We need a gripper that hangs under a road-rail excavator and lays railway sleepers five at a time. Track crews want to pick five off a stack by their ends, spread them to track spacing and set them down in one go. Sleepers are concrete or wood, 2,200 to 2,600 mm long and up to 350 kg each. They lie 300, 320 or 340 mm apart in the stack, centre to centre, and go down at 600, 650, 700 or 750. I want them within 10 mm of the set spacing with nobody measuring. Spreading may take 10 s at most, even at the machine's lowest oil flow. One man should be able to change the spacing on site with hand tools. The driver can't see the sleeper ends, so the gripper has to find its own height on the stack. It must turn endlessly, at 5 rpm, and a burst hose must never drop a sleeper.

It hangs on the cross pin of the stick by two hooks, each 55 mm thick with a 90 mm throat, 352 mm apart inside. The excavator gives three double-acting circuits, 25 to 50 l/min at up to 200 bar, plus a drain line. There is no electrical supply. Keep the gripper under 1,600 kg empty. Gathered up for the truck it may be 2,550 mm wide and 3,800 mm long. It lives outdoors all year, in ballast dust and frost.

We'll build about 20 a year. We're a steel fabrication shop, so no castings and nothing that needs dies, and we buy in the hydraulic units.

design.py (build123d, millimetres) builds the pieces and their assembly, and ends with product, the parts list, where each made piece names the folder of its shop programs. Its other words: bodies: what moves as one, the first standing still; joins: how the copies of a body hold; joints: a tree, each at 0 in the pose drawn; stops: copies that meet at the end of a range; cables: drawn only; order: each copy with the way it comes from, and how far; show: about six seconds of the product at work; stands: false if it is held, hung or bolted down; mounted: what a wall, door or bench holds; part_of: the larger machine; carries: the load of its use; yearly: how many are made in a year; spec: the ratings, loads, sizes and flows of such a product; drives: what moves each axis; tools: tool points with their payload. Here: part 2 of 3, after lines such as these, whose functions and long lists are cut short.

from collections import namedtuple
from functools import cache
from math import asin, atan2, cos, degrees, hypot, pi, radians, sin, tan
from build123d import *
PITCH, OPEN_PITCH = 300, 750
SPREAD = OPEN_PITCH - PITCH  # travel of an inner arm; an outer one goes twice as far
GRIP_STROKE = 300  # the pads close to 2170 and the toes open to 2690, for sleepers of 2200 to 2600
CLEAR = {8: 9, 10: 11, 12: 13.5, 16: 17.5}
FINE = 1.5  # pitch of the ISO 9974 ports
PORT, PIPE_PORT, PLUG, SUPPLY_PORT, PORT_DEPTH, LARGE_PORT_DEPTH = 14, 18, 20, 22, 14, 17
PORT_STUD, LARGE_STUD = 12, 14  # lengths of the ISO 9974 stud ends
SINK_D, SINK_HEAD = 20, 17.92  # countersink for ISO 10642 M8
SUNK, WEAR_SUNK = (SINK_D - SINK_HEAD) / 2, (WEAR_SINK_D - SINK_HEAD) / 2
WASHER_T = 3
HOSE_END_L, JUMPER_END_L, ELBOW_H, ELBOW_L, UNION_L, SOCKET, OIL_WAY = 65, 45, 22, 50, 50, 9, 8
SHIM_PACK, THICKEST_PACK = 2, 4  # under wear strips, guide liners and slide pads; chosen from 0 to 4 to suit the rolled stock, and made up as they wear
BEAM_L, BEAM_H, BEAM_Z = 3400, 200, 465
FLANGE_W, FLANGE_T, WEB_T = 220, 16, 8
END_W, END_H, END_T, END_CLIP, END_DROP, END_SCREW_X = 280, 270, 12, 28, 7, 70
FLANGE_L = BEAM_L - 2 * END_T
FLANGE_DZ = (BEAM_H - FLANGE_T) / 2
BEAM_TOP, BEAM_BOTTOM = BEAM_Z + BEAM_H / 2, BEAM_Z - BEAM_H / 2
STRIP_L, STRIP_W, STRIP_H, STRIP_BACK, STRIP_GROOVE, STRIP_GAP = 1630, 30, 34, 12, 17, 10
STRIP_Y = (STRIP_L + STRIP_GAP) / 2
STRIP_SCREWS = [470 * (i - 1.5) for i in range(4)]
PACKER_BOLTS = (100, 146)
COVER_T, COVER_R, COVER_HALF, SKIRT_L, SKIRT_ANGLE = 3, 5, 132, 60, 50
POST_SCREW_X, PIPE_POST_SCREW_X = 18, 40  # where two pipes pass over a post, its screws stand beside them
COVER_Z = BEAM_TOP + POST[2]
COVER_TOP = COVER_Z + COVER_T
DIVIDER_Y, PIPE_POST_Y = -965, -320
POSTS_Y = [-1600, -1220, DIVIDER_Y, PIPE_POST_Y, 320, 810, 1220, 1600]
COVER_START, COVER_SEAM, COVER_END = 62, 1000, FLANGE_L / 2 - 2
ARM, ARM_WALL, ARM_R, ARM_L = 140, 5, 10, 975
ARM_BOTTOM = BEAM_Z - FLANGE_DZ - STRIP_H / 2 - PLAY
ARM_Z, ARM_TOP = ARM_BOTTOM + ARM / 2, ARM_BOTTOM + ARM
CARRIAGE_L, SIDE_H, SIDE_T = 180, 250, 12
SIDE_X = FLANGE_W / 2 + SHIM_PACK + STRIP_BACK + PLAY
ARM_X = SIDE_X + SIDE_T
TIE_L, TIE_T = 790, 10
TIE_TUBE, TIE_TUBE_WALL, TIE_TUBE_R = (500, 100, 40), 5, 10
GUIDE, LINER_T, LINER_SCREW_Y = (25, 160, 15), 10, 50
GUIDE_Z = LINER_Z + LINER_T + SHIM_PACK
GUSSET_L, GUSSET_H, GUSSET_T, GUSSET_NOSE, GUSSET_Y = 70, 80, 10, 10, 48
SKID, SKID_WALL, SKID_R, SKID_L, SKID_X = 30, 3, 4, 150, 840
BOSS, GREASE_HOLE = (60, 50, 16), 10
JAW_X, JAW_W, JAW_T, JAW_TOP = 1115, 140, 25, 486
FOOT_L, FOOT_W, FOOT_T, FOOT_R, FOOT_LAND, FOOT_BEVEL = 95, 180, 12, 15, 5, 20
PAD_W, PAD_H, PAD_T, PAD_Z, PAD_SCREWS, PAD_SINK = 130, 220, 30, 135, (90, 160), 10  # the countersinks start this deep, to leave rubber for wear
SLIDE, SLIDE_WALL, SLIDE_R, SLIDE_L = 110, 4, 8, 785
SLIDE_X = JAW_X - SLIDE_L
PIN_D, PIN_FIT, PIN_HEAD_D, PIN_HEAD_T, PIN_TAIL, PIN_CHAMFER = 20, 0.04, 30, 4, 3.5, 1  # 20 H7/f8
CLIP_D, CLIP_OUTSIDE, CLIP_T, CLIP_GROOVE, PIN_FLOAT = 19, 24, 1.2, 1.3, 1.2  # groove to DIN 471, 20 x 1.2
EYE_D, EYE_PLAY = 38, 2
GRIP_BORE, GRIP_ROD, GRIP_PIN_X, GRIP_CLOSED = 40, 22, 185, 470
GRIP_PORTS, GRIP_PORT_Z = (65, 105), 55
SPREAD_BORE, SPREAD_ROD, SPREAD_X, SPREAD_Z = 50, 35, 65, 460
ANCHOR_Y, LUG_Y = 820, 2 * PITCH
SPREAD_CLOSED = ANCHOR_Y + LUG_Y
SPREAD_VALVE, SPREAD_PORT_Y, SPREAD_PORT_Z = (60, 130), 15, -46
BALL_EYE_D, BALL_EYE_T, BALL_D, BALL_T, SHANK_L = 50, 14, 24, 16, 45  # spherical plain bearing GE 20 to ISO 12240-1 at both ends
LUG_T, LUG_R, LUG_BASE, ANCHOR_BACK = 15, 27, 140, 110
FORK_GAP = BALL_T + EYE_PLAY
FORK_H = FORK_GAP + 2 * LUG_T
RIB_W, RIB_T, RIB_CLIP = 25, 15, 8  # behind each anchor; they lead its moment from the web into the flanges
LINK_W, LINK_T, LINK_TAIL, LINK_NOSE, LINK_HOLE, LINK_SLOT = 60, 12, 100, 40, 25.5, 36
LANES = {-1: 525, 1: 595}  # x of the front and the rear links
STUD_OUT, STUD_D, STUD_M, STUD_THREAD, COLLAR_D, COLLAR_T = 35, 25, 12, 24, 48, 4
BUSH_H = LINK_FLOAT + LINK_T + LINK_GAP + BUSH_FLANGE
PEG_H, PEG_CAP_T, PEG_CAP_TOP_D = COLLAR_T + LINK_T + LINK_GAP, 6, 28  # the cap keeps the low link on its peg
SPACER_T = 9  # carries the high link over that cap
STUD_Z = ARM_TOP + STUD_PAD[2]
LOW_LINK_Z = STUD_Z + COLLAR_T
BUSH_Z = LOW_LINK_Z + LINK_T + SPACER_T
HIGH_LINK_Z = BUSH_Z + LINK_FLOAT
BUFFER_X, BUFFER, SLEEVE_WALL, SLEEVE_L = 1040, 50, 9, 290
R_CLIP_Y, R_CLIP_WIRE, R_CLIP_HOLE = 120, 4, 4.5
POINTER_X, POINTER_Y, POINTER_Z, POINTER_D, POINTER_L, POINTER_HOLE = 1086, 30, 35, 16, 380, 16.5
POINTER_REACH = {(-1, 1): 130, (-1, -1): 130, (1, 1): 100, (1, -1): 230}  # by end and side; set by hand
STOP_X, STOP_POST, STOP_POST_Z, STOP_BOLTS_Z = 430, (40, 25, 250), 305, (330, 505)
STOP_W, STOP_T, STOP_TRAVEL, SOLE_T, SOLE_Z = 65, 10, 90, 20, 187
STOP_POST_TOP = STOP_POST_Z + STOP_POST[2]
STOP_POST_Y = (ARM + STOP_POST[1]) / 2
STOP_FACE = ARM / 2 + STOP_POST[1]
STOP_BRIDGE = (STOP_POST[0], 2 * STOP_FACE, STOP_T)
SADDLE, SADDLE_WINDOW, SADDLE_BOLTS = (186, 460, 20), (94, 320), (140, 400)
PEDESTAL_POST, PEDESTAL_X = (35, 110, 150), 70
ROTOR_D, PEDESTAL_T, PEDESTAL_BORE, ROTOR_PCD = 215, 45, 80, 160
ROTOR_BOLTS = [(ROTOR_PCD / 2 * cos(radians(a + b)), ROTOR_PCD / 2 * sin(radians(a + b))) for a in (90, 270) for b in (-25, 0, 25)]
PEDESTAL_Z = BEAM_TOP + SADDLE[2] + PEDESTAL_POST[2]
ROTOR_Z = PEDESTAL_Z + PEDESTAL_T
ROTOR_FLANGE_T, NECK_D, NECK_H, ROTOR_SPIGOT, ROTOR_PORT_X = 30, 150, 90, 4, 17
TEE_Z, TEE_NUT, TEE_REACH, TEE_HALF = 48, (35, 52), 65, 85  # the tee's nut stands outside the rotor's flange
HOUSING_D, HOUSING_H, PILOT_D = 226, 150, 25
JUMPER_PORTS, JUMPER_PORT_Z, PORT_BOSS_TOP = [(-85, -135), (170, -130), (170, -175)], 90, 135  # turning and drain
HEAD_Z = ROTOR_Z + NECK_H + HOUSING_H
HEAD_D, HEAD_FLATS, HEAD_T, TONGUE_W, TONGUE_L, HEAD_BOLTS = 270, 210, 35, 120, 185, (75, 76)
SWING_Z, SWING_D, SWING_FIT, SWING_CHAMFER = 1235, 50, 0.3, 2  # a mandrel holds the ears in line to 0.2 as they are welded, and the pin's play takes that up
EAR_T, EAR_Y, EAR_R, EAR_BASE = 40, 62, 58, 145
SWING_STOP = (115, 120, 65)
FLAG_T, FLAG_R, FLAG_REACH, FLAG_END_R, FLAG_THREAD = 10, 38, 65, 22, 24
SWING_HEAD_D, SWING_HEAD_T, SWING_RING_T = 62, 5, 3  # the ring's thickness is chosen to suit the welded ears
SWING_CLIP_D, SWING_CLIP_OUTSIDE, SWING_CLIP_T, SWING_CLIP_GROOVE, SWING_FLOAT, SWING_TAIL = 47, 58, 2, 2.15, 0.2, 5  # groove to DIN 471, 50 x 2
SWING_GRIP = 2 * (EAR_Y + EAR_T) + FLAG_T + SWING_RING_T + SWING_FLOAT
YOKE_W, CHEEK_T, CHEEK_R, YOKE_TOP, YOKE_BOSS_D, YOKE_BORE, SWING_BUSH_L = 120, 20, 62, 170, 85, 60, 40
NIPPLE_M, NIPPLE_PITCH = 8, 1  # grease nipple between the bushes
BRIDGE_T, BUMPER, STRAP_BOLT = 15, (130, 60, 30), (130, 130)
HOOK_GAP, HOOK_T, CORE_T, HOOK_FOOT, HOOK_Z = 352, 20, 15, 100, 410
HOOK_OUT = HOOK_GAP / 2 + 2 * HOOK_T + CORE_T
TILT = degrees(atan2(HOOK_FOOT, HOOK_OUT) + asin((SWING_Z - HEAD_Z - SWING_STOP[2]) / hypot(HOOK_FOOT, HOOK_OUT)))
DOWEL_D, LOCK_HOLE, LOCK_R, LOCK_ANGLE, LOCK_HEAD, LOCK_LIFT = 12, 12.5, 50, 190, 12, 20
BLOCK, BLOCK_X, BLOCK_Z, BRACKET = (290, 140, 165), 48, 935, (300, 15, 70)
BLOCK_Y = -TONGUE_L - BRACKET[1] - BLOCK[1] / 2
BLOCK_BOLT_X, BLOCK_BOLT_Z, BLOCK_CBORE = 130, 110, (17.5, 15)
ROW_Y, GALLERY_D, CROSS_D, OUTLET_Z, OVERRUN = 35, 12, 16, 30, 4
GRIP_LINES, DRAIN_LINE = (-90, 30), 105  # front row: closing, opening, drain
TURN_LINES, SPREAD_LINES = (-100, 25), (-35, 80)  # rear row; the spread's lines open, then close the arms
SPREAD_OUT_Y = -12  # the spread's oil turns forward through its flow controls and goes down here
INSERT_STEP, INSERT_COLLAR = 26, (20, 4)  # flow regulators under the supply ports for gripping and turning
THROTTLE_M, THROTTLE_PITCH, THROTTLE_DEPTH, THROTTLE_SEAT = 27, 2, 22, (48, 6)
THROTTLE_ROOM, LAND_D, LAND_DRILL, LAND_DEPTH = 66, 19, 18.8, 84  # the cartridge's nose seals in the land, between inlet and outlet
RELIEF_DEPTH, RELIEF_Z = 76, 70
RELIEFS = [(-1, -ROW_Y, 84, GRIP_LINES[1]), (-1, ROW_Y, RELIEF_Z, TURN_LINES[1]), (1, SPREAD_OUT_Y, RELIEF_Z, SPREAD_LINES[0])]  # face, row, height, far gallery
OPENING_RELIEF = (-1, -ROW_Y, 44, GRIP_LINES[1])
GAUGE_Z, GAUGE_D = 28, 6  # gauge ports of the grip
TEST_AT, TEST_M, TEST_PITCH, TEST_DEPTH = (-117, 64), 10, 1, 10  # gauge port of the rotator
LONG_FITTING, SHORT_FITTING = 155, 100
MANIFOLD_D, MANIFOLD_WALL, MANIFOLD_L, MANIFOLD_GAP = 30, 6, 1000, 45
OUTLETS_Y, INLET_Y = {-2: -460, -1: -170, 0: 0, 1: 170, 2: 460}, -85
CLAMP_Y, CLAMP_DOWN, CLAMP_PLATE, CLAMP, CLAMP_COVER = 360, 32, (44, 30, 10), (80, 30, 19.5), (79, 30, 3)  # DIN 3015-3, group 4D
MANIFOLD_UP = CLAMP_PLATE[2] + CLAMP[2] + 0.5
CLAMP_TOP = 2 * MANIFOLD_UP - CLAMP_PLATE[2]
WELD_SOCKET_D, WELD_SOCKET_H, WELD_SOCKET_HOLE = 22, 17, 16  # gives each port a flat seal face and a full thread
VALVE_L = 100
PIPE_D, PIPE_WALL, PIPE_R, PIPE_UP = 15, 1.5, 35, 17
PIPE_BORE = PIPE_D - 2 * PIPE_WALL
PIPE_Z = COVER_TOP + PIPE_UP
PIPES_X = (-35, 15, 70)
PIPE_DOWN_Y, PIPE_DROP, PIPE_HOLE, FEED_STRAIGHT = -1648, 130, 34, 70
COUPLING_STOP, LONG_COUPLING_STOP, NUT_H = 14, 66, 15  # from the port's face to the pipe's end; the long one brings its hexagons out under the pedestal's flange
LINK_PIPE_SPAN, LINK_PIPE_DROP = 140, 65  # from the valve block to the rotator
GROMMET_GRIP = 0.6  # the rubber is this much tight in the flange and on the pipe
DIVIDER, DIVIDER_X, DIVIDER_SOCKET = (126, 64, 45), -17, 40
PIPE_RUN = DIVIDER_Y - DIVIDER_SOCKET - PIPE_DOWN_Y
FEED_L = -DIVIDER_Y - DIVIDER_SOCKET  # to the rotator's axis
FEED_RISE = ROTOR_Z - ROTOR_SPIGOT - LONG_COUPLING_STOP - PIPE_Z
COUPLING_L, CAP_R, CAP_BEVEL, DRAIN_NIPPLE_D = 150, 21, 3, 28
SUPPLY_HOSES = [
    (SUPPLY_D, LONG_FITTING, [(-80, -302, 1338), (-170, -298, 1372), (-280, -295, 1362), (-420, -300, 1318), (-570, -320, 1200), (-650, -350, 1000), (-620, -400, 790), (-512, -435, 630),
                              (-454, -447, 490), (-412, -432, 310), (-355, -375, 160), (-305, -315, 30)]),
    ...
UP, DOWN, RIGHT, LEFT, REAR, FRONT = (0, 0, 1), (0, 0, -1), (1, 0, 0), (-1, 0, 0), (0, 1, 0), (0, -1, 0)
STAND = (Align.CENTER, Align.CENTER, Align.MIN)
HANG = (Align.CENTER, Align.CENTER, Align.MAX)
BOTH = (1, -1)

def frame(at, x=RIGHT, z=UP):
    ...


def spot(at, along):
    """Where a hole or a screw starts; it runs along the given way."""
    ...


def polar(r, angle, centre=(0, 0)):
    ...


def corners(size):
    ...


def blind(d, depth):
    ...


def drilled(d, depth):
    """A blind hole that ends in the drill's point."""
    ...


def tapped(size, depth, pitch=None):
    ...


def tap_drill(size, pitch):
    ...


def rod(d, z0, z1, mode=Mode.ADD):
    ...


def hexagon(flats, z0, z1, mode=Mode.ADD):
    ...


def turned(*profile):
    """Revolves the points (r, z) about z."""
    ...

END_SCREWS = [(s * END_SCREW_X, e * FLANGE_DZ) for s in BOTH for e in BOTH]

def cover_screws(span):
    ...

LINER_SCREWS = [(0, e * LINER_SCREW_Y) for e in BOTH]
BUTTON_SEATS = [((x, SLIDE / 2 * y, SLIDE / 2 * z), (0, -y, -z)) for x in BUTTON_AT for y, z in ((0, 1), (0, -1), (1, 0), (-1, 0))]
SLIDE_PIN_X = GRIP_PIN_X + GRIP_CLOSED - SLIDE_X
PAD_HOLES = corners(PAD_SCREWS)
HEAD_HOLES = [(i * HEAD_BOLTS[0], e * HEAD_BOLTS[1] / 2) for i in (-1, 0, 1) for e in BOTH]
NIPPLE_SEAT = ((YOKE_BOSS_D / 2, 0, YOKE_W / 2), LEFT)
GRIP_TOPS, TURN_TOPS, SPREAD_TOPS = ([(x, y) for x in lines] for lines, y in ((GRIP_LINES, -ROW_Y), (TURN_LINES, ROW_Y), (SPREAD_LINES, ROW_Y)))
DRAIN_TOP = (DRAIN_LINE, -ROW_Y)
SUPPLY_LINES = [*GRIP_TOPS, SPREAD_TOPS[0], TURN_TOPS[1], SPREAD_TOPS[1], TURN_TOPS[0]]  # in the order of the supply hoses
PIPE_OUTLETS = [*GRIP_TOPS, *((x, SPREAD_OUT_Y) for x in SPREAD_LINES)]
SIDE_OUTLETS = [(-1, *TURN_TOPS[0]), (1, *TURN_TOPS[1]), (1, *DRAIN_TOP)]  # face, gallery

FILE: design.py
@cache
def make_valve_block():
    """Each of the six working lines passes a flow regulator, then a relief that joins it to its partner, then its outlet."""
    half, front, top = BLOCK[0] / 2, -BLOCK[1] / 2, BLOCK[2]
    with BuildPart() as part:
        Box(*BLOCK, align=STAND)
        with Locations([(x, y, top) for x, y in SUPPLY_LINES]):
            blind(SUPPLY_PORT, LARGE_PORT_DEPTH)
            blind(tap_drill(SUPPLY_PORT, FINE), INSERT_STEP)
        with Locations([(x, y, top - INSERT_STEP) for x, y in GRIP_TOPS + TURN_TOPS]):
            tapped(PIPE_PORT, PORT_DEPTH, FINE)
        with Locations((*DRAIN_TOP, top)):
            tapped(PORT, PORT_DEPTH, FINE)
        with Locations([(x, y, top) for x, y in GRIP_TOPS]):
            blind(GALLERY_D, top)
        with Locations([(x, y, top) for x, y in SPREAD_TOPS]):
            drilled(GALLERY_D, top - BLOCK_BOLT_Z + 2 * OVERRUN)
        with Locations([(x, y, top) for face, x, y in SIDE_OUTLETS]):
            drilled(GALLERY_D, top - OUTLET_Z + OVERRUN)
        with Locations([spot((x, y, 0), UP) for x, y in PIPE_OUTLETS]):
            tapped(PIPE_PORT, PORT_DEPTH, FINE)
        with Locations([spot((x, SPREAD_OUT_Y, 0), UP) for x in SPREAD_LINES]):
            blind(GALLERY_D, BLOCK_BOLT_Z)
        for face, x, y in SIDE_OUTLETS:
            with Locations(spot((face * half, y, OUTLET_Z), (-face, 0, 0))):
                blind(PORT, PORT_DEPTH)
                drilled(tap_drill(PORT, FINE), half - face * x + OVERRUN)
        with Locations([spot((x, front, BLOCK_BOLT_Z), REAR) for x in SPREAD_LINES]):
            blind(*THROTTLE_SEAT)
            blind(THROTTLE_M, THROTTLE_DEPTH)
            drilled(tap_drill(THROTTLE_M, THROTTLE_PITCH), THROTTLE_ROOM)
            blind(LAND_D, LAND_DEPTH)
            drilled(LAND_DRILL, LAND_DEPTH + 1)
            drilled(GALLERY_D, ROW_Y - front + 2 * OVERRUN)
        for face, y, z, far in (*RELIEFS, OPENING_RELIEF):
            with Locations(spot((face * half, y, z), (-face, 0, 0))):
                blind(PLUG, LARGE_PORT_DEPTH)
                drilled(tap_drill(PLUG, FINE), RELIEF_DEPTH)
                drilled(CROSS_D, half - face * far + OVERRUN / 2)
        with Locations([spot((x, front, GAUGE_Z), REAR) for x in GRIP_LINES]):
            tapped(PORT, PORT_DEPTH, FINE)
            blind(GAUGE_D, -front - ROW_Y)
        with Locations(spot((TEST_AT[0], front, TEST_AT[1]), REAR)):
            blind(TEST_M, TEST_DEPTH)
            drilled(tap_drill(TEST_M, TEST_PITCH), ROW_Y - front - OVERRUN)
        with Locations([spot((s * BLOCK_BOLT_X, front, BLOCK_BOLT_Z), REAR) for s in BOTH]):
            blind(*BLOCK_CBORE)
            blind(CLEAR[10], BLOCK[1])
    return part.part


MANIFOLD_PORTS = [*OUTLETS_Y.values(), INLET_Y]


@cache
def make_manifold():
    with BuildPart() as part:
        with BuildSketch(Plane.XZ):
            Circle(MANIFOLD_D / 2)
            Circle(MANIFOLD_D / 2 - MANIFOLD_WALL, mode=Mode.SUBTRACT)
        extrude(amount=MANIFOLD_L / 2, both=True)
        with Locations([(0, y, MANIFOLD_D / 2) for y in MANIFOLD_PORTS]):
            blind(WELD_SOCKET_HOLE, MANIFOLD_D / 2)
        with Locations([spot((0, e * MANIFOLD_L / 2, 0), (0, -e, 0)) for e in BOTH]):
            tapped(PLUG, LARGE_PORT_DEPTH, FINE)
    return part.part


WELD_SOCKET = [(0, 1 - MANIFOLD_WALL), (WELD_SOCKET_HOLE / 2, 1 - MANIFOLD_WALL), (WELD_SOCKET_HOLE / 2, 0), (WELD_SOCKET_D / 2, (WELD_SOCKET_D - WELD_SOCKET_HOLE) / 2),
               (WELD_SOCKET_D / 2, WELD_SOCKET_H), (0, WELD_SOCKET_H)]


@cache
def make_weld_socket():
    with BuildPart() as part:
        turned(*WELD_SOCKET)
        Hole(tap_drill(PORT, FINE) / 2)
        with Locations((0, 0, WELD_SOCKET_H)):
            blind(PORT, PORT_DEPTH)
    return part.part


def pipe(*corners):
    with BuildPart() as part:
        with BuildLine() as path:
            FilletPolyline(*corners, radius=PIPE_R)
        with BuildSketch(Plane(corners[0], z_dir=Vector(corners[1]) - Vector(corners[0]))):
            Circle(PIPE_D / 2)
            Circle(PIPE_BORE / 2, mode=Mode.SUBTRACT)
        sweep(path=path.line)
    return part.part


FEED_JOG = PIPES_X[2] - ROTOR_PORT_X
FEED_RUN, RETURN_RUN = FEED_L - ROTOR_PORT_X, FEED_L + ROTOR_PORT_X


@cache
def make_front_pipe():
    return pipe((0, 0, 0), (0, -PIPE_RUN, 0), (0, -PIPE_RUN, -PIPE_DROP))


@cache
def make_feed_pipe():
    return pipe((0, 0, 0), (0, FEED_RUN, 0), (0, FEED_RUN, FEED_RISE))


@cache
def make_return_pipe():
    return pipe((0, 0, 0), (0, FEED_STRAIGHT, 0), (-FEED_JOG, FEED_STRAIGHT + FEED_JOG, 0), (-FEED_JOG, RETURN_RUN, 0), (-FEED_JOG, RETURN_RUN, FEED_RISE))


@cache
def make_link_pipe():
    return pipe((0, 0, 0), (0, 0, -LINK_PIPE_DROP), (0, LINK_PIPE_SPAN, -LINK_PIPE_DROP), (0, LINK_PIPE_SPAN, 0))


# ======================================================================== bought units
ALONG_X = frame((0, 0, 0), REAR, RIGHT)
PISTON, CAP = 35, 55
GRIP_BARREL = CAP + PISTON + GRIP_STROKE + 35
SPREAD_BARREL = SPREAD_CLOSED - 145
GRIP_PORT_SEATS = [((x, 0, GRIP_PORT_Z), DOWN) for x in GRIP_PORTS]
SPREAD_PORT_SEATS = [((x, s * SPREAD_PORT_Y, SPREAD_PORT_Z), (way, 0, 0)) for x, way in zip(SPREAD_VALVE, BOTH) for s in BOTH]


def barrel(bore, rod_d, stroke, length):
    """The tube with its cap and gland, along x from the pin."""
    with BuildPart() as part:
        with Locations(ALONG_X):
            rod(bore + 10, CAP - 20, length)
            rod(bore, CAP, CAP + PISTON + stroke, Mode.SUBTRACT)
            rod(rod_d + 0.1, CAP, length, Mode.SUBTRACT)
    return part.part


def ball_eye(reach):
    """An upright eye with its spherical bearing, on a flat shank that reaches so far along x; the ball is drawn in one with it"""
    with BuildPart() as part:
        with Locations((reach / 2, 0, 0)):
            Box(abs(reach), SPREAD_ROD - 3, BALL_EYE_T)
        Cylinder(BALL_EYE_D / 2, BALL_EYE_T)
        Cylinder(BALL_D / 2, BALL_T)
        Hole(PIN_D / 2 + 0.01)
    return part.part


def piston_rod(bore, rod_d, length):
    with BuildPart() as part:
        with Locations(ALONG_X):
            rod(bore - 0.1, CAP, CAP + PISTON)
            rod(rod_d, CAP + PISTON, length)
    return part.part


@cache
def make_grip_barrel():
    with BuildPart() as part:
        add(barrel(GRIP_BORE, GRIP_ROD, GRIP_STROKE, GRIP_BARREL))
        with Locations(ALONG_X):
            rod(EYE_D - 8, 0, CAP - 20)
        with Locations(spot((0, 0, 0), REAR)):
            Cylinder(EYE_D / 2, ARM - 2 * ARM_WALL - EYE_PLAY)
            Hole(PIN_D / 2 + 0.05)
        with Locations((sum(GRIP_PORTS) / 2, 0, GRIP_PORT_Z)):  # twin pilot check valve
            Box(80, 36, GRIP_PORT_Z - GRIP_BORE / 2 - 1, align=HANG)
        with Locations(Pos(0, 0, GRIP_BORE / 2 + 9) * ALONG_X):  # oil tube to the gland
            rod(10, GRIP_PORTS[1] + 15, GRIP_BARREL - 30)
        with Locations([spot(*seat) for seat in GRIP_PORT_SEATS]):
            blind(PORT, PORT_DEPTH)
    return part.part


@cache
def make_grip_rod():
    with BuildPart() as part:
        add(piston_rod(GRIP_BORE, GRIP_ROD, GRIP_CLOSED))
        with Locations(spot((GRIP_CLOSED, 0, 0), REAR)):
            Cylinder(EYE_D / 2, SLIDE - 2 * SLIDE_WALL - EYE_PLAY)
            Hole(PIN_D / 2 + 0.05)
    return part.part


@cache
def make_spread_barrel():
    with BuildPart() as part:
        add(barrel(SPREAD_BORE, SPREAD_ROD, 2 * SPREAD, SPREAD_BARREL))
        add(ball_eye(CAP - 20))
        with Locations((sum(SPREAD_VALVE) / 2, 0, -SPREAD_BORE / 2 - 1)):  # twin pilot check valve, ported at both ends
            Box(SPREAD_VALVE[1] - SPREAD_VALVE[0], 2 * SPREAD_PORT_Y + 26, 34, align=HANG)
        with Locations(Pos(0, 0, SPREAD_BORE / 2 + 10) * ALONG_X):  # oil tube to the gland
            rod(12, SPREAD_VALVE[0], CAP + PISTON + 2 * SPREAD)
        with Locations([spot(*seat) for seat in SPREAD_PORT_SEATS]):
            blind(PORT, PORT_DEPTH)
    return part.part


@cache
def make_spread_rod():
    with BuildPart() as part:
        add(piston_rod(SPREAD_BORE, SPREAD_ROD, SPREAD_CLOSED - SHANK_L))
        with Locations((SPREAD_CLOSED, 0, 0)):
            add(ball_eye(-SHANK_L))
    return part.part


ROTOR_PORT_SEATS = [*(((s * ROTOR_PORT_X, s * ROTOR_PORT_X, -ROTOR_SPIGOT), UP) for s in (-1, 1)), *(((0, e * NECK_D / 2, TEE_Z), (0, -e, 0)) for e in BOTH)]
JUMPER_SEATS = [((x, y, JUMPER_PORT_Z), UP) for x, y in JUMPER_PORTS]
LINK_PIPE_SEATS = [((BLOCK_X + x, BLOCK_Y + y + LINK_PIPE_SPAN, BLOCK_Z - ROTOR_Z - NECK_H), UP) for x, y in PIPE_OUTLETS]


@cache
def make_rotator_shaft():
    with BuildPart() as part:
        rod(PEDESTAL_BORE - 0.1, -ROTOR_SPIGOT, 0)
        rod(ROTOR_D, 0, ROTOR_FLANGE_T)
        rod(NECK_D, ROTOR_FLANGE_T, NECK_H - 1)
        rod(110, NECK_H - 1, NECK_H + 105)  # swivel and vane rotor
        rod(160, NECK_H + 25, NECK_H + 50)  # thrust collar
        with Locations([(x, y, ROTOR_FLANGE_T) for x, y in ROTOR_BOLTS]):
            blind(16, ROTOR_FLANGE_T)
        with Locations([spot(*seat) for seat in ROTOR_PORT_SEATS]):
            blind(PIPE_PORT, PORT_DEPTH)
    return part.part


@cache
def make_rotator_housing():
    with BuildPart() as part:
        turned((0, 0), (HOUSING_D / 2 - 14, 0), (HOUSING_D / 2 - 6, 10), (HOUSING_D / 2 - 6, 40), (HOUSING_D / 2 + 7, 44), (HOUSING_D / 2 + 7, 76),
               (HOUSING_D / 2 - 6, 80), (HOUSING_D / 2 - 6, HOUSING_H - 20), (HOUSING_D / 2 + 7, HOUSING_H - 18), (HOUSING_D / 2 + 7, HOUSING_H), (0, HOUSING_H))
        with PolarLocations(HOUSING_D / 2 - 8, 14):  # ribs over the tie bolts
            rod(26, 14, HOUSING_H - 10)
        for seats in (LINK_PIPE_SEATS, JUMPER_SEATS):  # port bosses
            (x0, x1), (y0, y1), (z, _) = ((min(values), max(values)) for values in zip(*(at for at, along in seats)))
            with Locations((x0 - 15, y0 - 15, z)):
                Box(x1 - x0 + 30, 15 - y0 - HOUSING_D / 3, PORT_BOSS_TOP - z, align=Align.MIN)
        rod(PILOT_D - 0.1, HOUSING_H, HOUSING_H + 10)
        rod(110.2, 0, 105.1, Mode.SUBTRACT)
        rod(160.2, 24.9, 50.1, Mode.SUBTRACT)
        with Locations([(x, y, HOUSING_H) for x, y in HEAD_HOLES]):
            blind(16, 32)
        with Locations([spot(*seat) for seat in JUMPER_SEATS]):
            blind(PORT, PORT_DEPTH)
        with Locations([spot(*seat) for seat in LINK_PIPE_SEATS]):
            blind(PIPE_PORT, PORT_DEPTH)
    return part.part


DIVIDER_SOCKETS = [*((x, -1) for x in PIPES_X), (-ROTOR_PORT_X, 1), (PIPES_X[2], 1)]


@cache
def make_flow_divider():
    """With its cutting-ring fittings, and the tee of the return line at its side."""
    with BuildPart() as part:
        with Locations((DIVIDER_X, 0, 0)):
            Box(*DIVIDER, align=STAND)
        with Locations(Pos(0, 0, PIPE_UP) * ALONG_X):
            rod(20, 0, PIPES_X[2])
        with Locations([spot((x, 0, PIPE_UP), (0, -e, 0)) for x, e in DIVIDER_SOCKETS]):
            rod(22, 0, DIVIDER_SOCKET)
            add(nut_blank(27, DIVIDER_SOCKET + SOCKET - NUT_H, DIVIDER_SOCKET + SOCKET))
            rod(PIPE_D, DIVIDER_SOCKET, DIVIDER_SOCKET + SOCKET, Mode.SUBTRACT)
        with Locations([(s * POST_SCREW_X, 0, DIVIDER[2]) for s in BOTH]):
            blind(15, 8)
            blind(CLEAR[8], DIVIDER[2])
    return part.part


def nut_blank(flats, z0, z1):
    with BuildPart() as part:
        hexagon(flats, z0, z1)
    return part.part


def ferrule(d, z0, z1):
    """A union nut with the crimped sleeve of the hose above it."""
    with BuildPart() as part:
        hexagon(d - 3, z0, z0 + 0.6 * d)
        rod(0.7 * d, z0, z1)
        rod(d, z0 + 0.8 * d, z1)
    return part.part


def port_stud(size, length, flats, height):
    with BuildPart() as part:
        rod(size, -length, height + 4)
        hexagon(flats, 0, height)
    return part.part


@cache
def hose_end(d, length):
    with BuildPart() as part:
        add(port_stud(PORT, PORT_STUD, 19, 9))
        add(ferrule(d, 12, length))
        rod(OIL_WAY, -PORT_STUD, length, Mode.SUBTRACT)
    return part.part


@cache
def make_hose_elbow():
    with BuildPart() as part:
        add(port_stud(PORT, PORT_STUD, 19, 8))
        with Locations((0, 0, ELBOW_H)):
            Box(22, 18, 22)
        with Locations(Pos(0, 0, ELBOW_H) * ALONG_X):
            rod(14, 0, 20)
            add(ferrule(22, 18, ELBOW_L))
            rod(OIL_WAY, -6, ELBOW_L, Mode.SUBTRACT)
        rod(OIL_WAY + 0.5, -PORT_STUD, ELBOW_H + 6, Mode.SUBTRACT)
    return part.part


@cache
def pipe_coupling(stop):
    """A straight stud coupling with its nut; the pipe ends that far from the port's face."""
    nut = stop + SOCKET - NUT_H
    with BuildPart() as part:
        rod(PIPE_PORT, -PORT_STUD, 0)
        rod(22, 0, nut)
        hexagon(24, max(0, nut - 15), nut - 1.5)
        hexagon(27, nut, stop + SOCKET)
        rod(PIPE_D, stop, stop + SOCKET, Mode.SUBTRACT)
        Hole(PIPE_BORE / 2)
    return part.part


@cache
def make_tee_stud():
    with BuildPart() as part:
        add(port_stud(PIPE_PORT, PORT_STUD, 24, 10))
        rod(PIPE_PORT, 10, TEE_NUT[0])
        rod(SUPPLY_PORT, TEE_NUT[0], TEE_NUT[0] + PORT_STUD)
        Hole(PIPE_BORE / 2)
    return part.part


@cache
def make_hose_tee():
    """Only its nut turns as it goes on the stud; the two are drawn in one"""
    with BuildPart() as part:
        hexagon(27, *TEE_NUT)
        rod(PIPE_PORT, TEE_NUT[1], TEE_REACH)
        with Locations([frame((0, 0, TEE_REACH), REAR, (s, 0, 0)) for s in BOTH]):
            rod(20, 0, 28)
            add(ferrule(24, 26, TEE_HALF))
            rod(OIL_WAY + 2, 0, TEE_HALF, Mode.SUBTRACT)
        rod(SUPPLY_PORT, TEE_NUT[0], TEE_NUT[0] + PORT_STUD, Mode.SUBTRACT)
        rod(PIPE_BORE, TEE_NUT[0], TEE_REACH, Mode.SUBTRACT)
    return part.part


@cache
def make_ball_valve():
    with BuildPart() as part:
        add(port_stud(PORT, PORT_STUD, 19, 9))
        with Locations((0, 0, 12)):
            Box(26, 26, 44, align=STAND)
        add(ferrule(22, 56, VALVE_L))
        with Locations(frame((0, 0, 34), REAR, LEFT)):
            rod(12, 0, 24)
        with Locations((-24, 0, 24)):  # lever, open
            Box(5, 16, 85, align=STAND)
        rod(OIL_WAY, -PORT_STUD, VALVE_L, Mode.SUBTRACT)
    return part.part


def supply_fitting(length):
    with BuildPart() as part:
        add(port_stud(SUPPLY_PORT, LARGE_STUD, 32, 14))
        add(ferrule(42, 17, length))
        rod(12, -LARGE_STUD, length, Mode.SUBTRACT)
    return part.part


@cache
def make_long_fitting():
    return supply_fitting(LONG_FITTING)


@cache
def make_short_fitting():
    return supply_fitting(SHORT_FITTING)


@cache
def make_thin_fitting():
    with BuildPart() as part:
        add(port_stud(SUPPLY_PORT, LARGE_STUD, 27, 9))
        add(ferrule(26, 13, HOSE_END_L))
        Hole(OIL_WAY / 2)
    return part.part


@cache
def make_quick_coupling():
    with BuildPart() as part:
        rod(36, 0, 55)
        rod(24, 55, 100)
        hexagon(32, 62, 80)
        hexagon(32, 86, 102)
        turned((0, 100), (17, 100), (17, 112), (CAP_R, 112), (CAP_R, COUPLING_L - CAP_BEVEL), (CAP_R - CAP_BEVEL, COUPLING_L), (0, COUPLING_L))
    return part.part


@cache
def make_pipe_union():
    with BuildPart() as part:
        hexagon(24, -4, SOCKET)
        add(ferrule(22, 4, UNION_L).rotate(Axis.X, 180))
        rod(PIPE_D, 0, SOCKET, Mode.SUBTRACT)
        rod(OIL_WAY, -UNION_L, 0, Mode.SUBTRACT)
    return part.part


@cache
def make_plug():
    with BuildPart() as part:
        rod(PLUG, -LARGE_STUD, 0)
        rod(25, 0, 4)
        hexagon(19, 4, 12)
    return part.part


@cache
def socket_plug(size, length):
    with BuildPart() as part:
        rod(size, -length, 0)
        rod(size + 5, 0, 3)
        hexagon(size // 2 - 1, -2, 3, Mode.SUBTRACT)
    return part.part


@cache
def make_gauge_plug():
    with BuildPart() as part:
        rod(PORT, -PORT_STUD, 0)
        rod(19, 0, 3)
        hexagon(13, 3, 9)
    return part.part


@cache
def make_grommet():
    with BuildPart() as part:
        rod(PIPE_HOLE + GROMMET_GRIP, -FLANGE_T, 0)
        rod(PIPE_HOLE + 6, 0, 3)
        Hole((PIPE_D - GROMMET_GRIP) / 2)
    return part.part


@cache
def make_grease_nipple():
    with BuildPart() as part:
        rod(NIPPLE_M, -8, 0)
        hexagon(9, 0, 3)
        turned((0, 3), (3.5, 3), (2.4, 6), (3.25, 8), (2, 10.5), (0, 10.5))
    return part.part


@cache
def make_relief_valve():
    with BuildPart() as part:
        rod(CROSS_D - 0.1, -RELIEF_DEPTH - 10, -RELIEF_DEPTH + 2)
        rod(8, -RELIEF_DEPTH + 2, -LARGE_STUD)
        add(port_stud(PLUG, LARGE_STUD, 27, 12))
        rod(24, 12, 34)
        hexagon(19, 34, 48)
    return part.part


@cache
def make_flow_control():
    """Oil enters by the nose and leaves by the side ports; the spool between them is not drawn"""
    nose, outlet = THROTTLE_SEAT[1] - LAND_DEPTH + 1, THROTTLE_SEAT[1] - BLOCK[1] / 2 - SPREAD_OUT_Y
    with BuildPart() as part:
        rod(LAND_D - 0.04, nose, -13)
        rod(THROTTLE_M, -13, 0)
        rod(THROTTLE_SEAT[0] - 8, 0, 8)
        hexagon(12, 2, 8, Mode.SUBTRACT)
        rod(GALLERY_D + 1, nose, outlet + GALLERY_D / 2 + 2, Mode.SUBTRACT)
        with Locations(spot((0, 0, outlet), REAR)):
            Hole(GALLERY_D / 2)
    return part.part


@cache
def make_flow_insert():
    """Its spool is not drawn"""
    with BuildPart() as part:
        rod(PIPE_PORT, -PORT_STUD, 0)
        rod(INSERT_COLLAR[0], 0, INSERT_COLLAR[1])
        hexagon(14, -2, INSERT_COLLAR[1], Mode.SUBTRACT)
        Hole(GALLERY_D / 2)
    return part.part


@cache
def make_clamp_shell():
    """Half of a DIN 3015-3 twin clamp."""
    with BuildPart() as part:
        Box(*CLAMP, align=STAND)
        with Locations([spot((s * MANIFOLD_GAP / 2, 0, CLAMP[2] + 0.5), REAR) for s in BOTH]):
            Hole(MANIFOLD_D / 2)
        Hole(CLEAR[8] / 2)
    return part.part


@cache
def make_clamp_cover():
    with BuildPart() as part:
        Box(*CLAMP_COVER, align=STAND)
        Hole(CLEAR[8] / 2)
    return part.part


@cache
def circlip(groove, outside, thickness):
    with BuildPart() as part:
        with BuildSketch():
            Circle(outside / 2)
            Circle(groove / 2, mode=Mode.SUBTRACT)
            Rectangle(outside, 2, align=(Align.MAX, Align.CENTER), mode=Mode.SUBTRACT)
        extrude(amount=thickness)
    return part.part


@cache
def make_r_clip():
    hug = (BUFFER + R_CLIP_WIRE) / 2
    with BuildPart() as part:
        with BuildLine(Plane.XZ) as wire:
            leg = Line((0, -42), (0, 82))
            ring = JernArc(leg @ 1, leg % 1, 23, 235)
            Spline(ring @ 1, (-14, 42), polar(hug + 1, 140), (0.2 - hug, 0), polar(hug + 1.5, 215), (-30, -42), tangents=(ring % 1, (-0.6, 0, -0.8)))
        with BuildSketch(Plane.XY.offset(-42)):
            Circle(R_CLIP_WIRE / 2)
        sweep(path=wire.line)
    return part.part


@cache
def make_lock_body():
    with BuildPart() as part:
        rod(PLUG, 1 - HOOK_T, 0)
        hexagon(24, 0, LOCK_HEAD)
        rod(DOWEL_D + 0.1, -HOOK_T, LOCK_LIFT - DOWEL_D, Mode.SUBTRACT)
        Hole(3.05)
    return part.part


@cache
def make_lock_pin():
    with BuildPart() as part:
        rod(DOWEL_D, 0.5 - HOOK_T - LOCK_LIFT, -DOWEL_D)
        rod(6, -DOWEL_D, LOCK_HEAD)
        rod(16, LOCK_HEAD, LOCK_HEAD + 12)
        with Locations((0, 0, LOCK_HEAD + 36)):
            Torus(29, 4, rotation=(0, 90, 0))
    return part.part


# ======================================================================== standard fasteners
@cache
def hex_bolt(d, length):
    flats, head = {8: (13, 5.3), 10: (16, 6.4), 12: (18, 7.5), 16: (24, 10), 20: (30, 12.5)}[d]
    with BuildPart() as part:
        rod(d, -length, 0)
        hexagon(flats, 0, head)
    return part.part


@cache
def cap_screw(d, length):
    head, key = {8: (13, 6), 10: (16, 8), 16: (24, 14)}[d]
    with BuildPart() as part:
        rod(d, -length, 0)
        rod(head, 0, d)
        hexagon(key, 0.45 * d, d, Mode.SUBTRACT)
    return part.part


@cache
def countersunk_screw(length):
    with BuildPart() as part:
        turned((0, 0), (SINK_HEAD / 2, 0), (4, 4 - SINK_HEAD / 2), (4, -length), (0, -length))
        hexagon(5, -3.5, 0, Mode.SUBTRACT)
    return part.part


@cache
def button_screw(length):
    with BuildPart() as part:
        turned((0, 4.4), (2.9, 4.4), (6.3, 1.8), (7, 0.7), (7, 0), (4, 0), (4, -length), (0, -length))
        hexagon(4, 1.5, 4.4, Mode.SUBTRACT)
    return part.part


@cache
def washer(bore, outside, thickness=WASHER_T):
    with BuildPart() as part:
        rod(outside, 0, thickness)
        Hole(bore / 2)
    return part.part


@cache
def wing_nut():
    with BuildPart() as part:
        Cone(12, 9.6, 15.6, align=STAND)
        with BuildSketch(Plane.XZ):
            Polygon((8, 4), (23, 15), (30, 27), (22, 31), (8, 15), align=None)
            mirror(about=Plane.YZ)
        extrude(amount=2.4, both=True)
        Hole(STUD_M / 2)
    return part.part


@cache
def spring_dowel(length):
    with BuildPart() as part:
        rod(DOWEL_D, 0, length)
        chamfer(part.edges().filter_by(GeomType.CIRCLE), 1.2)
        Hole(DOWEL_D / 2 - 2.5)
        Box(DOWEL_D, 1, length, align=(Align.MIN, Align.CENTER, Align.MIN), mode=Mode.SUBTRACT)
    return part.part


# ======================================================================== where the copies go
ARMS = {-2: "front outer arm", -1: "front inner arm", 0: "middle arm", 1: "rear inner arm", 2: "rear outer arm"}
OUTER, INNER, MIDDLE = (-2, 2), (-1, 1), (0,)
Copy = namedtuple("Copy", "body arm side at use", defaults=[None])


def sign(k):
    return (k > 0) - (k < 0)


def half(k, s):
    """One half of arm k: x points to its jaw."""
    return Pos(0, k * PITCH, 0) * Rot(0, 0, 90 - 90 * s)


def jaw(k, s):
    return f"jaw {k + 3} {'right' if s > 0 else 'left'}"


def on(body, *places, side=0):
    return [Copy(body, None, side, at) for at in places]


def on_halves(arms, *places, moving=False):
    """Copies on both halves of these arms; a place may be a function of the arm's end (-1 front) and of the way to that end."""
    return [Copy(jaw(k, s) if moving else ARMS[k], k, s, half(k, s) * (at(sign(k), sign(k) * s) if callable(at) else at)) for k in arms for s in BOTH for at in places]


def on_jaws(*places):
    return on_halves(ARMS, *places, moving=True)


def on_sides(*places):
    """Copies in both recesses of the beam: the right cylinder drives the rear arm, the left one the front arm."""
    return [Copy("beam", None, s, half(0, s) * at) for s in BOTH for at in places]


def on_driven(*places):
    return [Copy(ARMS[2 * s], 2 * s, s, half(0, s) * at) for s in BOTH for at in places]


def used(use, copies):
    return [copy._replace(use=use) for copy in copies]


def skirt(s, y=0, down=0, up=0):
    """On the cover's skirt: x runs down the slope, z stands off it."""
    return half(0, s) * Pos(COVER_HALF, s * y, COVER_TOP) * Rot(0, SKIRT_ANGLE, 0) * Pos(CLAMP_DOWN + down, 0, up)


def manifold_port(s, row, y):
    """Row -1 is the upper manifold, which closes the jaws; row 1 opens them."""
    return skirt(s, y, row * MANIFOLD_GAP / 2, MANIFOLD_UP + MANIFOLD_D / 2 + WELD_SOCKET_H)


def link_seat(z):
    return lambda end, out: Pos(LANES[end], out * STUD_OUT, z)


def on_studs(lift):
    return on_halves(INNER, link_seat(BUSH_Z + BUSH_H + lift)) + on_halves(OUTER, link_seat(HIGH_LINK_Z + LINK_T + lift))


def on_pegs(lift):
    return [Copy(ARMS[0], 0, s, Pos(s * LANES[end], end * STUD_OUT, STUD_Z + lift), end) for end in (-1, 1) for s in BOTH]


def link(z):
    return lambda end, out: frame((LANES[end], out * STUD_OUT, z), (0, -out, 0))


def hook(s, layer):
    """The face of a hook's layer, that far out from the hook's inside."""
    return YOKE * frame((s * (HOOK_GAP / 2 + layer), 0, HOOK_Z), REAR, RIGHT)


def hook_layer(s, layer, thickness):
    return hook(s, layer + (thickness if s < 0 else 0))


def hook_pin(s, at):
    return hook(s, HOOK_OUT - HOOK_GAP / 2) * Pos(*at) * Rot(0, 90 - 90 * s, 0)


def coupling(run):
    """A quick coupling lies along the last two points of its hose, with the rim of its cap on the floor."""
    along = (Vector(run[-1]) - Vector(run[-2])).normalized()
    slope, level = -along.Z, hypot(along.X, along.Y)
    height = max(COUPLING_L * slope + (CAP_R - CAP_BEVEL) * level, (COUPLING_L - CAP_BEVEL) * slope + CAP_R * level)
    return Location(Plane((*run[-2][:2], height), z_dir=along))


def arm_pin(out):
    return spot((GRIP_PIN_X, (out or 1) * ARM / 2, ARM_Z), (0, out or 1, 0))


def on_eyes(lift):
    """At both ends of each spread cylinder, that far down from the top of the fork."""
    foot, eye = (spot((SPREAD_X, y, SPREAD_Z + FORK_H / 2 - lift), UP) for y in (-ANCHOR_Y, LUG_Y))
    return used("foot", on_sides(foot)) + used("eye", on_driven(eye))


def on_pins(lift):
    """On the tail of each cylinder pin, anchor pin and eye pin, that far from the tube or fork."""
    return [*on_jaws(SLIDE_PIN * Pos(0, 0, SLIDE + lift)), *used("anchor", on_halves(ARMS, lambda end, out: arm_pin(out) * Pos(0, 0, ARM + lift))), *on_eyes(FORK_H + lift)]


def on_end(face, y, z):
    """On an end of the valve block; x points down."""
    return AT_BLOCK * frame((face * BLOCK[0] / 2, y, z), DOWN, (face, 0, 0))


def on_front(x, z, depth=0):
    return AT_BLOCK * spot((x, depth - BLOCK[1] / 2, z), REAR)


YOKE = Pos(0, 0, SWING_Z) * Rot(0, -TILT, 0)
AT_BOSS = YOKE * frame((0, YOKE_W / 2, 0), RIGHT, FRONT)
HOOKS = {1: "upper", -1: "lower"}
AT_BLOCK, AT_ROTOR, AT_HOUSING = Pos(BLOCK_X, BLOCK_Y, BLOCK_Z), Pos(0, 0, ROTOR_Z), Pos(0, 0, ROTOR_Z + NECK_H)
AT_GRIP, AT_SLIDE = Pos(GRIP_PIN_X, 0, ARM_Z), Pos(SLIDE_X, 0, ARM_Z)
AT_SPREAD = frame((SPREAD_X, -ANCHOR_Y, SPREAD_Z), REAR)
AT_PAD = frame((JAW_X, 0, PAD_Z), FRONT, LEFT)
SLIDE_PIN = spot((SLIDE_X + SLIDE_PIN_X, -SLIDE / 2, ARM_Z), FRONT)
FORK_Z = (SPREAD_Z - FORK_H / 2, SPREAD_Z + FORK_GAP / 2)
AT_SWING_PIN = frame((0, EAR_Y + EAR_T + FLAG_T, SWING_Z), RIGHT, FRONT)
STRIPS = [Pos(FLANGE_W / 2 + SHIM_PACK, e * STRIP_Y, BEAM_Z + level * FLANGE_DZ) * Rot(90 - 90 * e, 0, 0) for e in BOTH for level in BOTH]
AT_GUIDE = Pos(SIDE_X - GUIDE[0] / 2, 0, GUIDE_Z)
END_PLATES = [frame((0, -FLANGE_L / 2, BEAM_Z), RIGHT, FRONT), frame((0, FLANGE_L / 2, BEAM_Z), RIGHT, REAR)]
CLAMPS = [(s, e * CLAMP_Y) for e in (-1, 1) for s in BOTH]
MANIFOLDS = [(s, row) for s in BOTH for row in (-1, 1)]

STOP_BOLTS = [((STOP_X, e * (STOP_FACE + STOP_T), z), (0, -e, 0)) for e in BOTH for z in STOP_BOLTS_Z]
STRAP_BOLTS = [YOKE * spot((e * STRAP_BOLT[0], e * YOKE_W / 2, STRAP_BOLT[1]), (0, -e, 0)) for e in BOTH]
SPREAD_ENDS = {1: [AT_SPREAD * spot(*SPREAD_PORT_SEATS[i]) for i in (0, 1, 3)], -1: [half(0, -1) * AT_SPREAD * spot(*SPREAD_PORT_SEATS[i]) for i in (2, 3)]}
ROTOR_ENDS = [AT_ROTOR * spot(*seat) for seat in ROTOR_PORT_SEATS[:2]]
TEES = [AT_ROTOR * spot(*seat) for seat in ROTOR_PORT_SEATS[2:]]
JUMPER_ENDS, HOUSING_COUPLINGS = ([AT_HOUSING * spot(*seat) for seat in seats] for seats in (JUMPER_SEATS, LINK_PIPE_SEATS))
BLOCK_COUPLINGS = [AT_BLOCK * spot((x, y, 0), UP) for x, y in PIPE_OUTLETS]
ELBOWS = [on_end(face, y, OUTLET_Z) for face, x, y in SIDE_OUTLETS]
SUPPLY_SEATS, DRAIN_SEAT = [AT_BLOCK * Pos(x, y, BLOCK[2]) for x, y in SUPPLY_LINES], AT_BLOCK * Pos(*DRAIN_TOP, BLOCK[2])
FRONT_UNIONS = [Pos(x, PIPE_DOWN_Y, PIPE_Z - PIPE_DROP) for x in PIPES_X]


def grid(size, z, along):
    return [spot((x, y, z), along) for x, y in corners(size)]


PLACES = {
    "Bottom flange": on("beam", Pos(0, 0, BEAM_Z - FLANGE_DZ)),
    "Web": on("beam", frame((-WEB_T / 2, 0, BEAM_Z), REAR, RIGHT)),
    "Top flange": on("beam", Pos(0, 0, BEAM_Z + FLANGE_DZ)),
    "Anchor": on_sides(*(Pos(SPREAD_X, -ANCHOR_Y, z) for z in FORK_Z)),
    "Anchor rib": on_sides(*(frame((-WEB_T / 2, y - ANCHOR_Y, BEAM_Z), LEFT, REAR) for y in (-ANCHOR_BACK, LUG_R - RIB_T))),
    "Cover post": on("beam", *(Pos(0, y, BEAM_TOP) for y in POSTS_Y if y != PIPE_POST_Y)),
    "Pipe post": on("beam", Pos(0, PIPE_POST_Y, BEAM_TOP)),
    "Strip shim": on_sides(*(strip * frame((-SHIM_PACK, 0, 0), REAR, RIGHT) for strip in STRIPS)),
    "Wear strip": on_sides(*STRIPS),
    "Strip screw": on_sides(*(strip * spot((STRIP_BACK - WEAR_SUNK, y, 0), LEFT) for strip in STRIPS for y in STRIP_SCREWS)),
    "End plate": [copy for e, at in zip((-1, 1), END_PLATES) for copy in on("beam", at, side=e)],
    "End screw": [copy for e, at in zip((-1, 1), END_PLATES) for copy in on("beam", *(at * Pos(x, y, END_T - SUNK) for x, y in END_SCREWS), side=e)],
    "Packer": on("beam", Pos(0, 0, ARM_BOTTOM)),
    "Packer bolt": on("beam", *grid(PACKER_BOLTS, ARM_BOTTOM - TIE_T, UP)),
    "Front cover": on("beam", Pos(0, 0, COVER_Z)),
    "Mid cover": on("beam", Pos(0, 0, COVER_Z)),
    "Rear cover": on("beam", Pos(0, 0, COVER_Z)),
    "Cover screw": on("beam", *(Pos(x, y, COVER_TOP) for x, y in cover_screws((-COVER_END, COVER_END)) if y != DIVIDER_Y)),
    "Clamp plate": [Copy("beam", None, s, skirt(s, y)) for s, y in CLAMPS],
    "Clamp base": [Copy("beam", None, s, skirt(s, y, 0, CLAMP_PLATE[2])) for s, y in CLAMPS],
    "Clamp cap": [Copy("beam", None, s, skirt(s, y, 0, CLAMP_TOP) * Rot(180, 0, 0)) for s, y in CLAMPS],
    "Clamp cover": [Copy("beam", None, s, skirt(s, y, 0, CLAMP_TOP)) for s, y in CLAMPS],
    "Clamp bolt": [Copy("beam", None, s, skirt(s, y, 0, CLAMP_TOP + CLAMP_COVER[2])) for s, y in CLAMPS],
    "Manifold": [Copy("beam", None, s, skirt(s, 0, row * MANIFOLD_GAP / 2, MANIFOLD_UP) * Rot(0, 0, 90 + 90 * s * row), row) for s, row in MANIFOLDS],
    "Weld socket": [Copy("beam", None, s, manifold_port(s, row, y) * Pos(0, 0, -WELD_SOCKET_H), row) for s, row in MANIFOLDS for y in (*OUTLETS_Y.values(), -row * INLET_Y)],
    "Ball valve": [Copy("beam", k, s, manifold_port(s, -1, y)) for s in BOTH for k, y in OUTLETS_Y.items()],
    "Flow divider": on("beam", Pos(0, DIVIDER_Y, COVER_TOP)),
    "Divider screw": on("beam", *(Pos(s * POST_SCREW_X, DIVIDER_Y, COVER_TOP + DIVIDER[2] - 8) for s in BOTH)),
    "Front pipe": on("beam", *(Pos(x, DIVIDER_Y - DIVIDER_SOCKET, PIPE_Z) for x in PIPES_X)),
    "Feed pipe": on("beam", Pos(-ROTOR_PORT_X, DIVIDER_Y + DIVIDER_SOCKET, PIPE_Z)),
    "Return pipe": on("beam", Pos(PIPES_X[2], DIVIDER_Y + DIVIDER_SOCKET, PIPE_Z)),
    "Grommet": on("beam", *(spot((x, PIPE_DOWN_Y, BEAM_TOP - FLANGE_T), UP) for x in PIPES_X)),
    "Pipe union": on("beam", *FRONT_UNIONS),
    "Spread barrel": on_sides(AT_SPREAD),
    "Spread rod": on_driven(AT_SPREAD),
    "Port plug": [copy for s, spare in ((1, (2,)), (-1, (0, 1))) for copy in on("beam", *(half(0, s) * AT_SPREAD * spot(*SPREAD_PORT_SEATS[i]) for i in spare), side=s)],
    "Eye pin": on_eyes(0),
    "Cylinder pin": on_jaws(SLIDE_PIN),
    "Shim ring": on_pins(0),
    "Circlip": on_pins(PIN_FLOAT + 0.05),
    "Tie plate": [Copy(ARMS[k], k, 0, Pos(0, k * PITCH, ARM_BOTTOM - TIE_T)) for k in ARMS if k],
    "Middle tie plate": [Copy(ARMS[0], 0, 0, Pos(0, 0, ARM_BOTTOM - TIE_T))],
    "Tie tube": [Copy(ARMS[k], k, 0, Pos(0, k * PITCH, ARM_BOTTOM - TIE_T - TIE_TUBE[2] / 2)) for k in ARMS],
    "Side plate": on_halves(ARMS, Pos(SIDE_X + SIDE_T / 2, 0, ARM_BOTTOM)),
    "Guide bar": on_halves(ARMS, AT_GUIDE),
    "Guide shim": on_halves(ARMS, AT_GUIDE * Pos(0, 0, -SHIM_PACK)),
    "Guide liner": on_halves(ARMS, AT_GUIDE * Pos(0, 0, -SHIM_PACK - LINER_T)),
    "Liner screw": on_halves(ARMS, *(AT_GUIDE * Pos(x, y, GUIDE[2]) for x, y in LINER_SCREWS)),
    "Arm tube": on_halves(ARMS, Pos(ARM_X, 0, ARM_Z)),
    "Gusset": on_halves(ARMS, *(frame((ARM_X, e * GUSSET_Y + GUSSET_T / 2, ARM_TOP), RIGHT, FRONT) for e in BOTH)),
    "Hose skid": on_halves(ARMS, Pos(SKID_X, 0, ARM_TOP + SKID / 2)),
    "Grease boss": on_halves(ARMS, Pos(SKID_X, 0, ARM_BOTTOM - BOSS[2])),
    "Rod lug": on_driven(*(Pos(SPREAD_X, LUG_Y, z) for z in FORK_Z)),
    "Grip barrel": on_halves(ARMS, AT_GRIP),
    "Anchor pin": on_halves(ARMS, lambda end, out: arm_pin(out)),
    "Grip rod": on_jaws(AT_GRIP),
    "Slide tube": on_jaws(AT_SLIDE),
    "Slide doubler": on_jaws(frame((JAW_X, 0, ARM_Z - SLIDE / 2), LEFT, DOWN)),
    "Pad shim": on_jaws(*(AT_SLIDE * spot(*seat) for seat in BUTTON_SEATS)),
    "Slide pad": on_jaws(*(AT_SLIDE * spot(*seat) * Pos(0, 0, SHIM_PACK) for seat in BUTTON_SEATS)),
    "Jaw plate": on_jaws(frame((JAW_X, 0, FOOT_T), REAR, RIGHT)),
    "Foot": on_jaws(Pos(JAW_X + JAW_T - FOOT_L, 0, 0)),
    "Jaw pad": on_jaws(AT_PAD),
    "Pad screw": on_jaws(*(AT_PAD * Pos(x, y, PAD_T - PAD_SINK - WEAR_SUNK) for x, y in PAD_HOLES)),
    "Stud pad": [Copy(ARMS[k], k, s, Pos(s * LANES[end], k * PITCH, ARM_TOP), end) for k in ARMS for end in (-1, 1) if k * end >= 0 for s in BOTH],
    "Outer stud": on_halves(OUTER, link_seat(STUD_Z)),
    "Inner stud": on_halves(INNER, link_seat(STUD_Z)),
    "Link peg": on_pegs(0),
    "Peg cap": on_pegs(PEG_H),
    "Peg screw": on_pegs(PEG_H + PEG_CAP_T - SUNK),
    "Pitch link": on_halves(INNER, link(LOW_LINK_Z)) + on_halves(OUTER, link(HIGH_LINK_Z)),
    "Link spacer": on_halves(INNER, link_seat(BUSH_Z - SPACER_T)),
    "Link bush": on_halves(INNER, lambda end, out: link_seat(BUSH_Z + BUSH_H)(end, out) * Rot(180, 0, 0)),
    "Spring washer": on_studs(0),
    "Wing nut": on_studs(WASHER_T),
    "Buffer sleeve": on_halves(INNER, Pos(BUFFER_X, 0, ARM_TOP + BUFFER / 2)),
    "Buffer plunger": on_halves(INNER, *(frame((BUFFER_X, e * (PITCH - ARM / 2), ARM_TOP + BUFFER / 2), UP, (0, -e, 0)) for e in BOTH)),
    "R clip": on_halves(INNER, *(Pos(BUFFER_X, e * R_CLIP_Y, ARM_TOP + BUFFER / 2) for e in BOTH)),
    "Buffer lug": on_halves(OUTER, lambda end, out: frame((BUFFER_X, -out * ARM / 2, ARM_TOP), (0, out, 0))),
    "Buffer block": on_halves(MIDDLE, Pos(BUFFER_X, 0, ARM_TOP)),
    "Pointer block": on_halves(OUTER, lambda end, out: Pos(POINTER_X, out * POINTER_Y, ARM_TOP)),
    "Pointer rod": on_halves(OUTER, lambda end, out: frame((POINTER_X, out * POINTER_REACH[end, end * out], ARM_TOP + POINTER_Z), RIGHT, (0, -out, 0))),
    "Pointer screw": on_halves(OUTER, lambda end, out: Pos(POINTER_X, out * POINTER_Y, ARM_TOP + POINTER_Z + POINTER_D / 2 + 16)),
    "Stop post": on_halves(OUTER, *(Pos(STOP_X, e * STOP_POST_Y, STOP_POST_Z) for e in BOTH)),
    "Stop bridge": on_halves(OUTER, Pos(STOP_X, 0, STOP_POST_TOP)),
    "Bridge bolt": on_halves(OUTER, *(Pos(STOP_X, e * STOP_POST_Y, STOP_POST_TOP + STOP_BRIDGE[2]) for e in BOTH)),
    "Stop leg": on_halves(OUTER, *(frame((STOP_X, e * STOP_FACE, SOLE_Z + SOLE_T), (-e, 0, 0), (0, e, 0)) for e in BOTH)),
    "Stop sole": on_halves(OUTER, Pos(STOP_X, 0, SOLE_Z)),
    "Stop washer": on_halves(OUTER, *(spot(*seat) for seat in STOP_BOLTS)),
    "Stop bolt": on_halves(OUTER, *(spot(*seat) * Pos(0, 0, WASHER_T) for seat in STOP_BOLTS)),
    "Saddle": on("beam", Pos(0, 0, BEAM_TOP)),
    "Saddle washer": on("beam", *grid(SADDLE_BOLTS, BEAM_TOP + SADDLE[2], DOWN)),
    "Saddle bolt": on("beam", *grid(SADDLE_BOLTS, BEAM_TOP + SADDLE[2] + WASHER_T, DOWN)),
    "Pedestal post": on_sides(frame((PEDESTAL_X - PEDESTAL_POST[0] / 2, 0, BEAM_TOP + SADDLE[2]), REAR, RIGHT)),
    "Pedestal flange": on("beam", Pos(0, 0, PEDESTAL_Z)),
    "Rotor bolt": on("beam", *(spot((x, y, PEDESTAL_Z), UP) for x, y in ROTOR_BOLTS)),
    "Rotator shaft": on("beam", AT_ROTOR),
    "Long coupling": on("beam", *ROTOR_ENDS),
    "Tee stud": on("beam", *TEES),
    "Hose tee": on("beam", *TEES),
    "Rotator housing": on("head", AT_HOUSING),
    "Head plate": on("head", Pos(0, 0, HEAD_Z)),
    "Head bolt": on("head", *(Pos(x, y, HEAD_Z + HEAD_T) for x, y in HEAD_HOLES)),
    "Ear": on("head", *(frame((0, e * EAR_Y, SWING_Z), (-e, 0, 0), (0, e, 0)) for e in BOTH)),
    "Swing stop": on("head", *(Pos(s * (HEAD_FLATS + SWING_STOP[0]) / 2, 0, HEAD_Z) for s in BOTH)),
    "Valve bracket": on("head", Pos(BLOCK_X, -TONGUE_L - BRACKET[1] / 2, BLOCK_Z + BLOCK_BOLT_Z)),
    "Valve block": on("head", AT_BLOCK),
    "Block bolt": on("head", *(on_front(s * BLOCK_BOLT_X, BLOCK_BOLT_Z, BLOCK_CBORE[1]) for s in BOTH)),
    "Flow control": on("head", *(on_front(x, BLOCK_BOLT_Z, THROTTLE_SEAT[1]) for x in SPREAD_LINES)),
    "Flow insert": on("head", *(AT_BLOCK * Pos(x, y, BLOCK[2] - INSERT_STEP) for x, y in GRIP_TOPS + TURN_TOPS)),
    "Relief valve": on("head", *(on_end(face, y, z) for face, y, z, far in RELIEFS)),
    "Opening relief": on("head", on_end(*OPENING_RELIEF[:3])),
    "Gauge plug": on("head", *(on_front(x, GAUGE_Z) for x in GRIP_LINES)),
    "Test plug": on("head", on_front(*TEST_AT)),
    "Long fitting": on("head", *SUPPLY_SEATS[:2]),
    "Short fitting": on("head", *SUPPLY_SEATS[2:5]),
    "Thin fitting": on("head", SUPPLY_SEATS[5]),
    "Pipe coupling": used("block", on("head", *BLOCK_COUPLINGS)) + used("housing", on("head", *HOUSING_COUPLINGS)),
    "Link pipe": on("head", *(AT_BLOCK * Pos(x, y, -COUPLING_STOP) for x, y in PIPE_OUTLETS)),
    "Hose end": [
        *used("manifold", [Copy("beam", None, s, manifold_port(s, row, y)) for s in BOTH for row, y in (*((1, y) for y in OUTLETS_Y.values()), (-1, INLET_Y), (1, -INLET_Y))]),
        *used("foot", on("beam", *SPREAD_ENDS[1][:2], side=1)),
        *used("spread", on("beam", SPREAD_ENDS[1][2], side=1) + on("beam", *SPREAD_ENDS[-1], side=-1)),
        *used("grip", on_halves(ARMS, *(AT_GRIP * spot(*seat) for seat in GRIP_PORT_SEATS))),
        *used("block", on("head", DRAIN_SEAT)),
    ],
    "Jumper end": on("head", *JUMPER_ENDS),
    "Plug": [
        *used("manifold", [Copy("beam", None, e, skirt(s, e * MANIFOLD_L / 2, row * MANIFOLD_GAP / 2, MANIFOLD_UP) * Rot(-90 * e * s, 0, 0)) for s, row in MANIFOLDS for e in BOTH]),
        *used("grease", on_halves(ARMS, spot((SKID_X, 0, ARM_BOTTOM - BOSS[2]), UP))),
    ],
    "Quick coupling": on("head", *(coupling(run) for d, length, run in SUPPLY_HOSES)),
    "Hose elbow": on("head", *ELBOWS),
    "Swing pin": on("head", AT_SWING_PIN),
    "Swing ring": on("head", AT_SWING_PIN * Pos(0, 0, SWING_GRIP - SWING_FLOAT - SWING_RING_T)),
    "Swing circlip": on("head", AT_SWING_PIN * Pos(0, 0, SWING_GRIP + 0.05)),
    "Pin flag": on("head", frame((0, EAR_Y + EAR_T, SWING_Z), LEFT, REAR)),
    "Flag bolt": on("head", spot((0, EAR_Y + EAR_T + FLAG_T, SWING_Z - FLAG_REACH), FRONT)),
    "Yoke boss": on("suspension", AT_BOSS),
    "Grease nipple": on("suspension", AT_BOSS * spot(*NIPPLE_SEAT)),
    "Yoke cheek": on("suspension", *(YOKE * frame((0, e * (YOKE_W / 2 - CHEEK_T), 0), (-e, 0, 0), (0, e, 0)) for e in BOTH)),
    "Yoke bridge": on("suspension", YOKE * Pos(0, 0, YOKE_TOP - BRIDGE_T)),
    "Yoke bumper": on("suspension", YOKE * Pos(0, 0, YOKE_TOP)),
    "Swing bush": on("suspension", *(YOKE * frame((0, e * (YOKE_W / 2 + 1.5), 0), RIGHT, (0, -e, 0)) for e in BOTH)),
    "Strap washer": on("suspension", *STRAP_BOLTS),
    "Strap bolt": on("suspension", *(at * Pos(0, 0, WASHER_T) for at in STRAP_BOLTS)),
    "Hook plate": [Copy("suspension", None, s, hook_layer(s, 0, HOOK_T)) for s in BOTH],
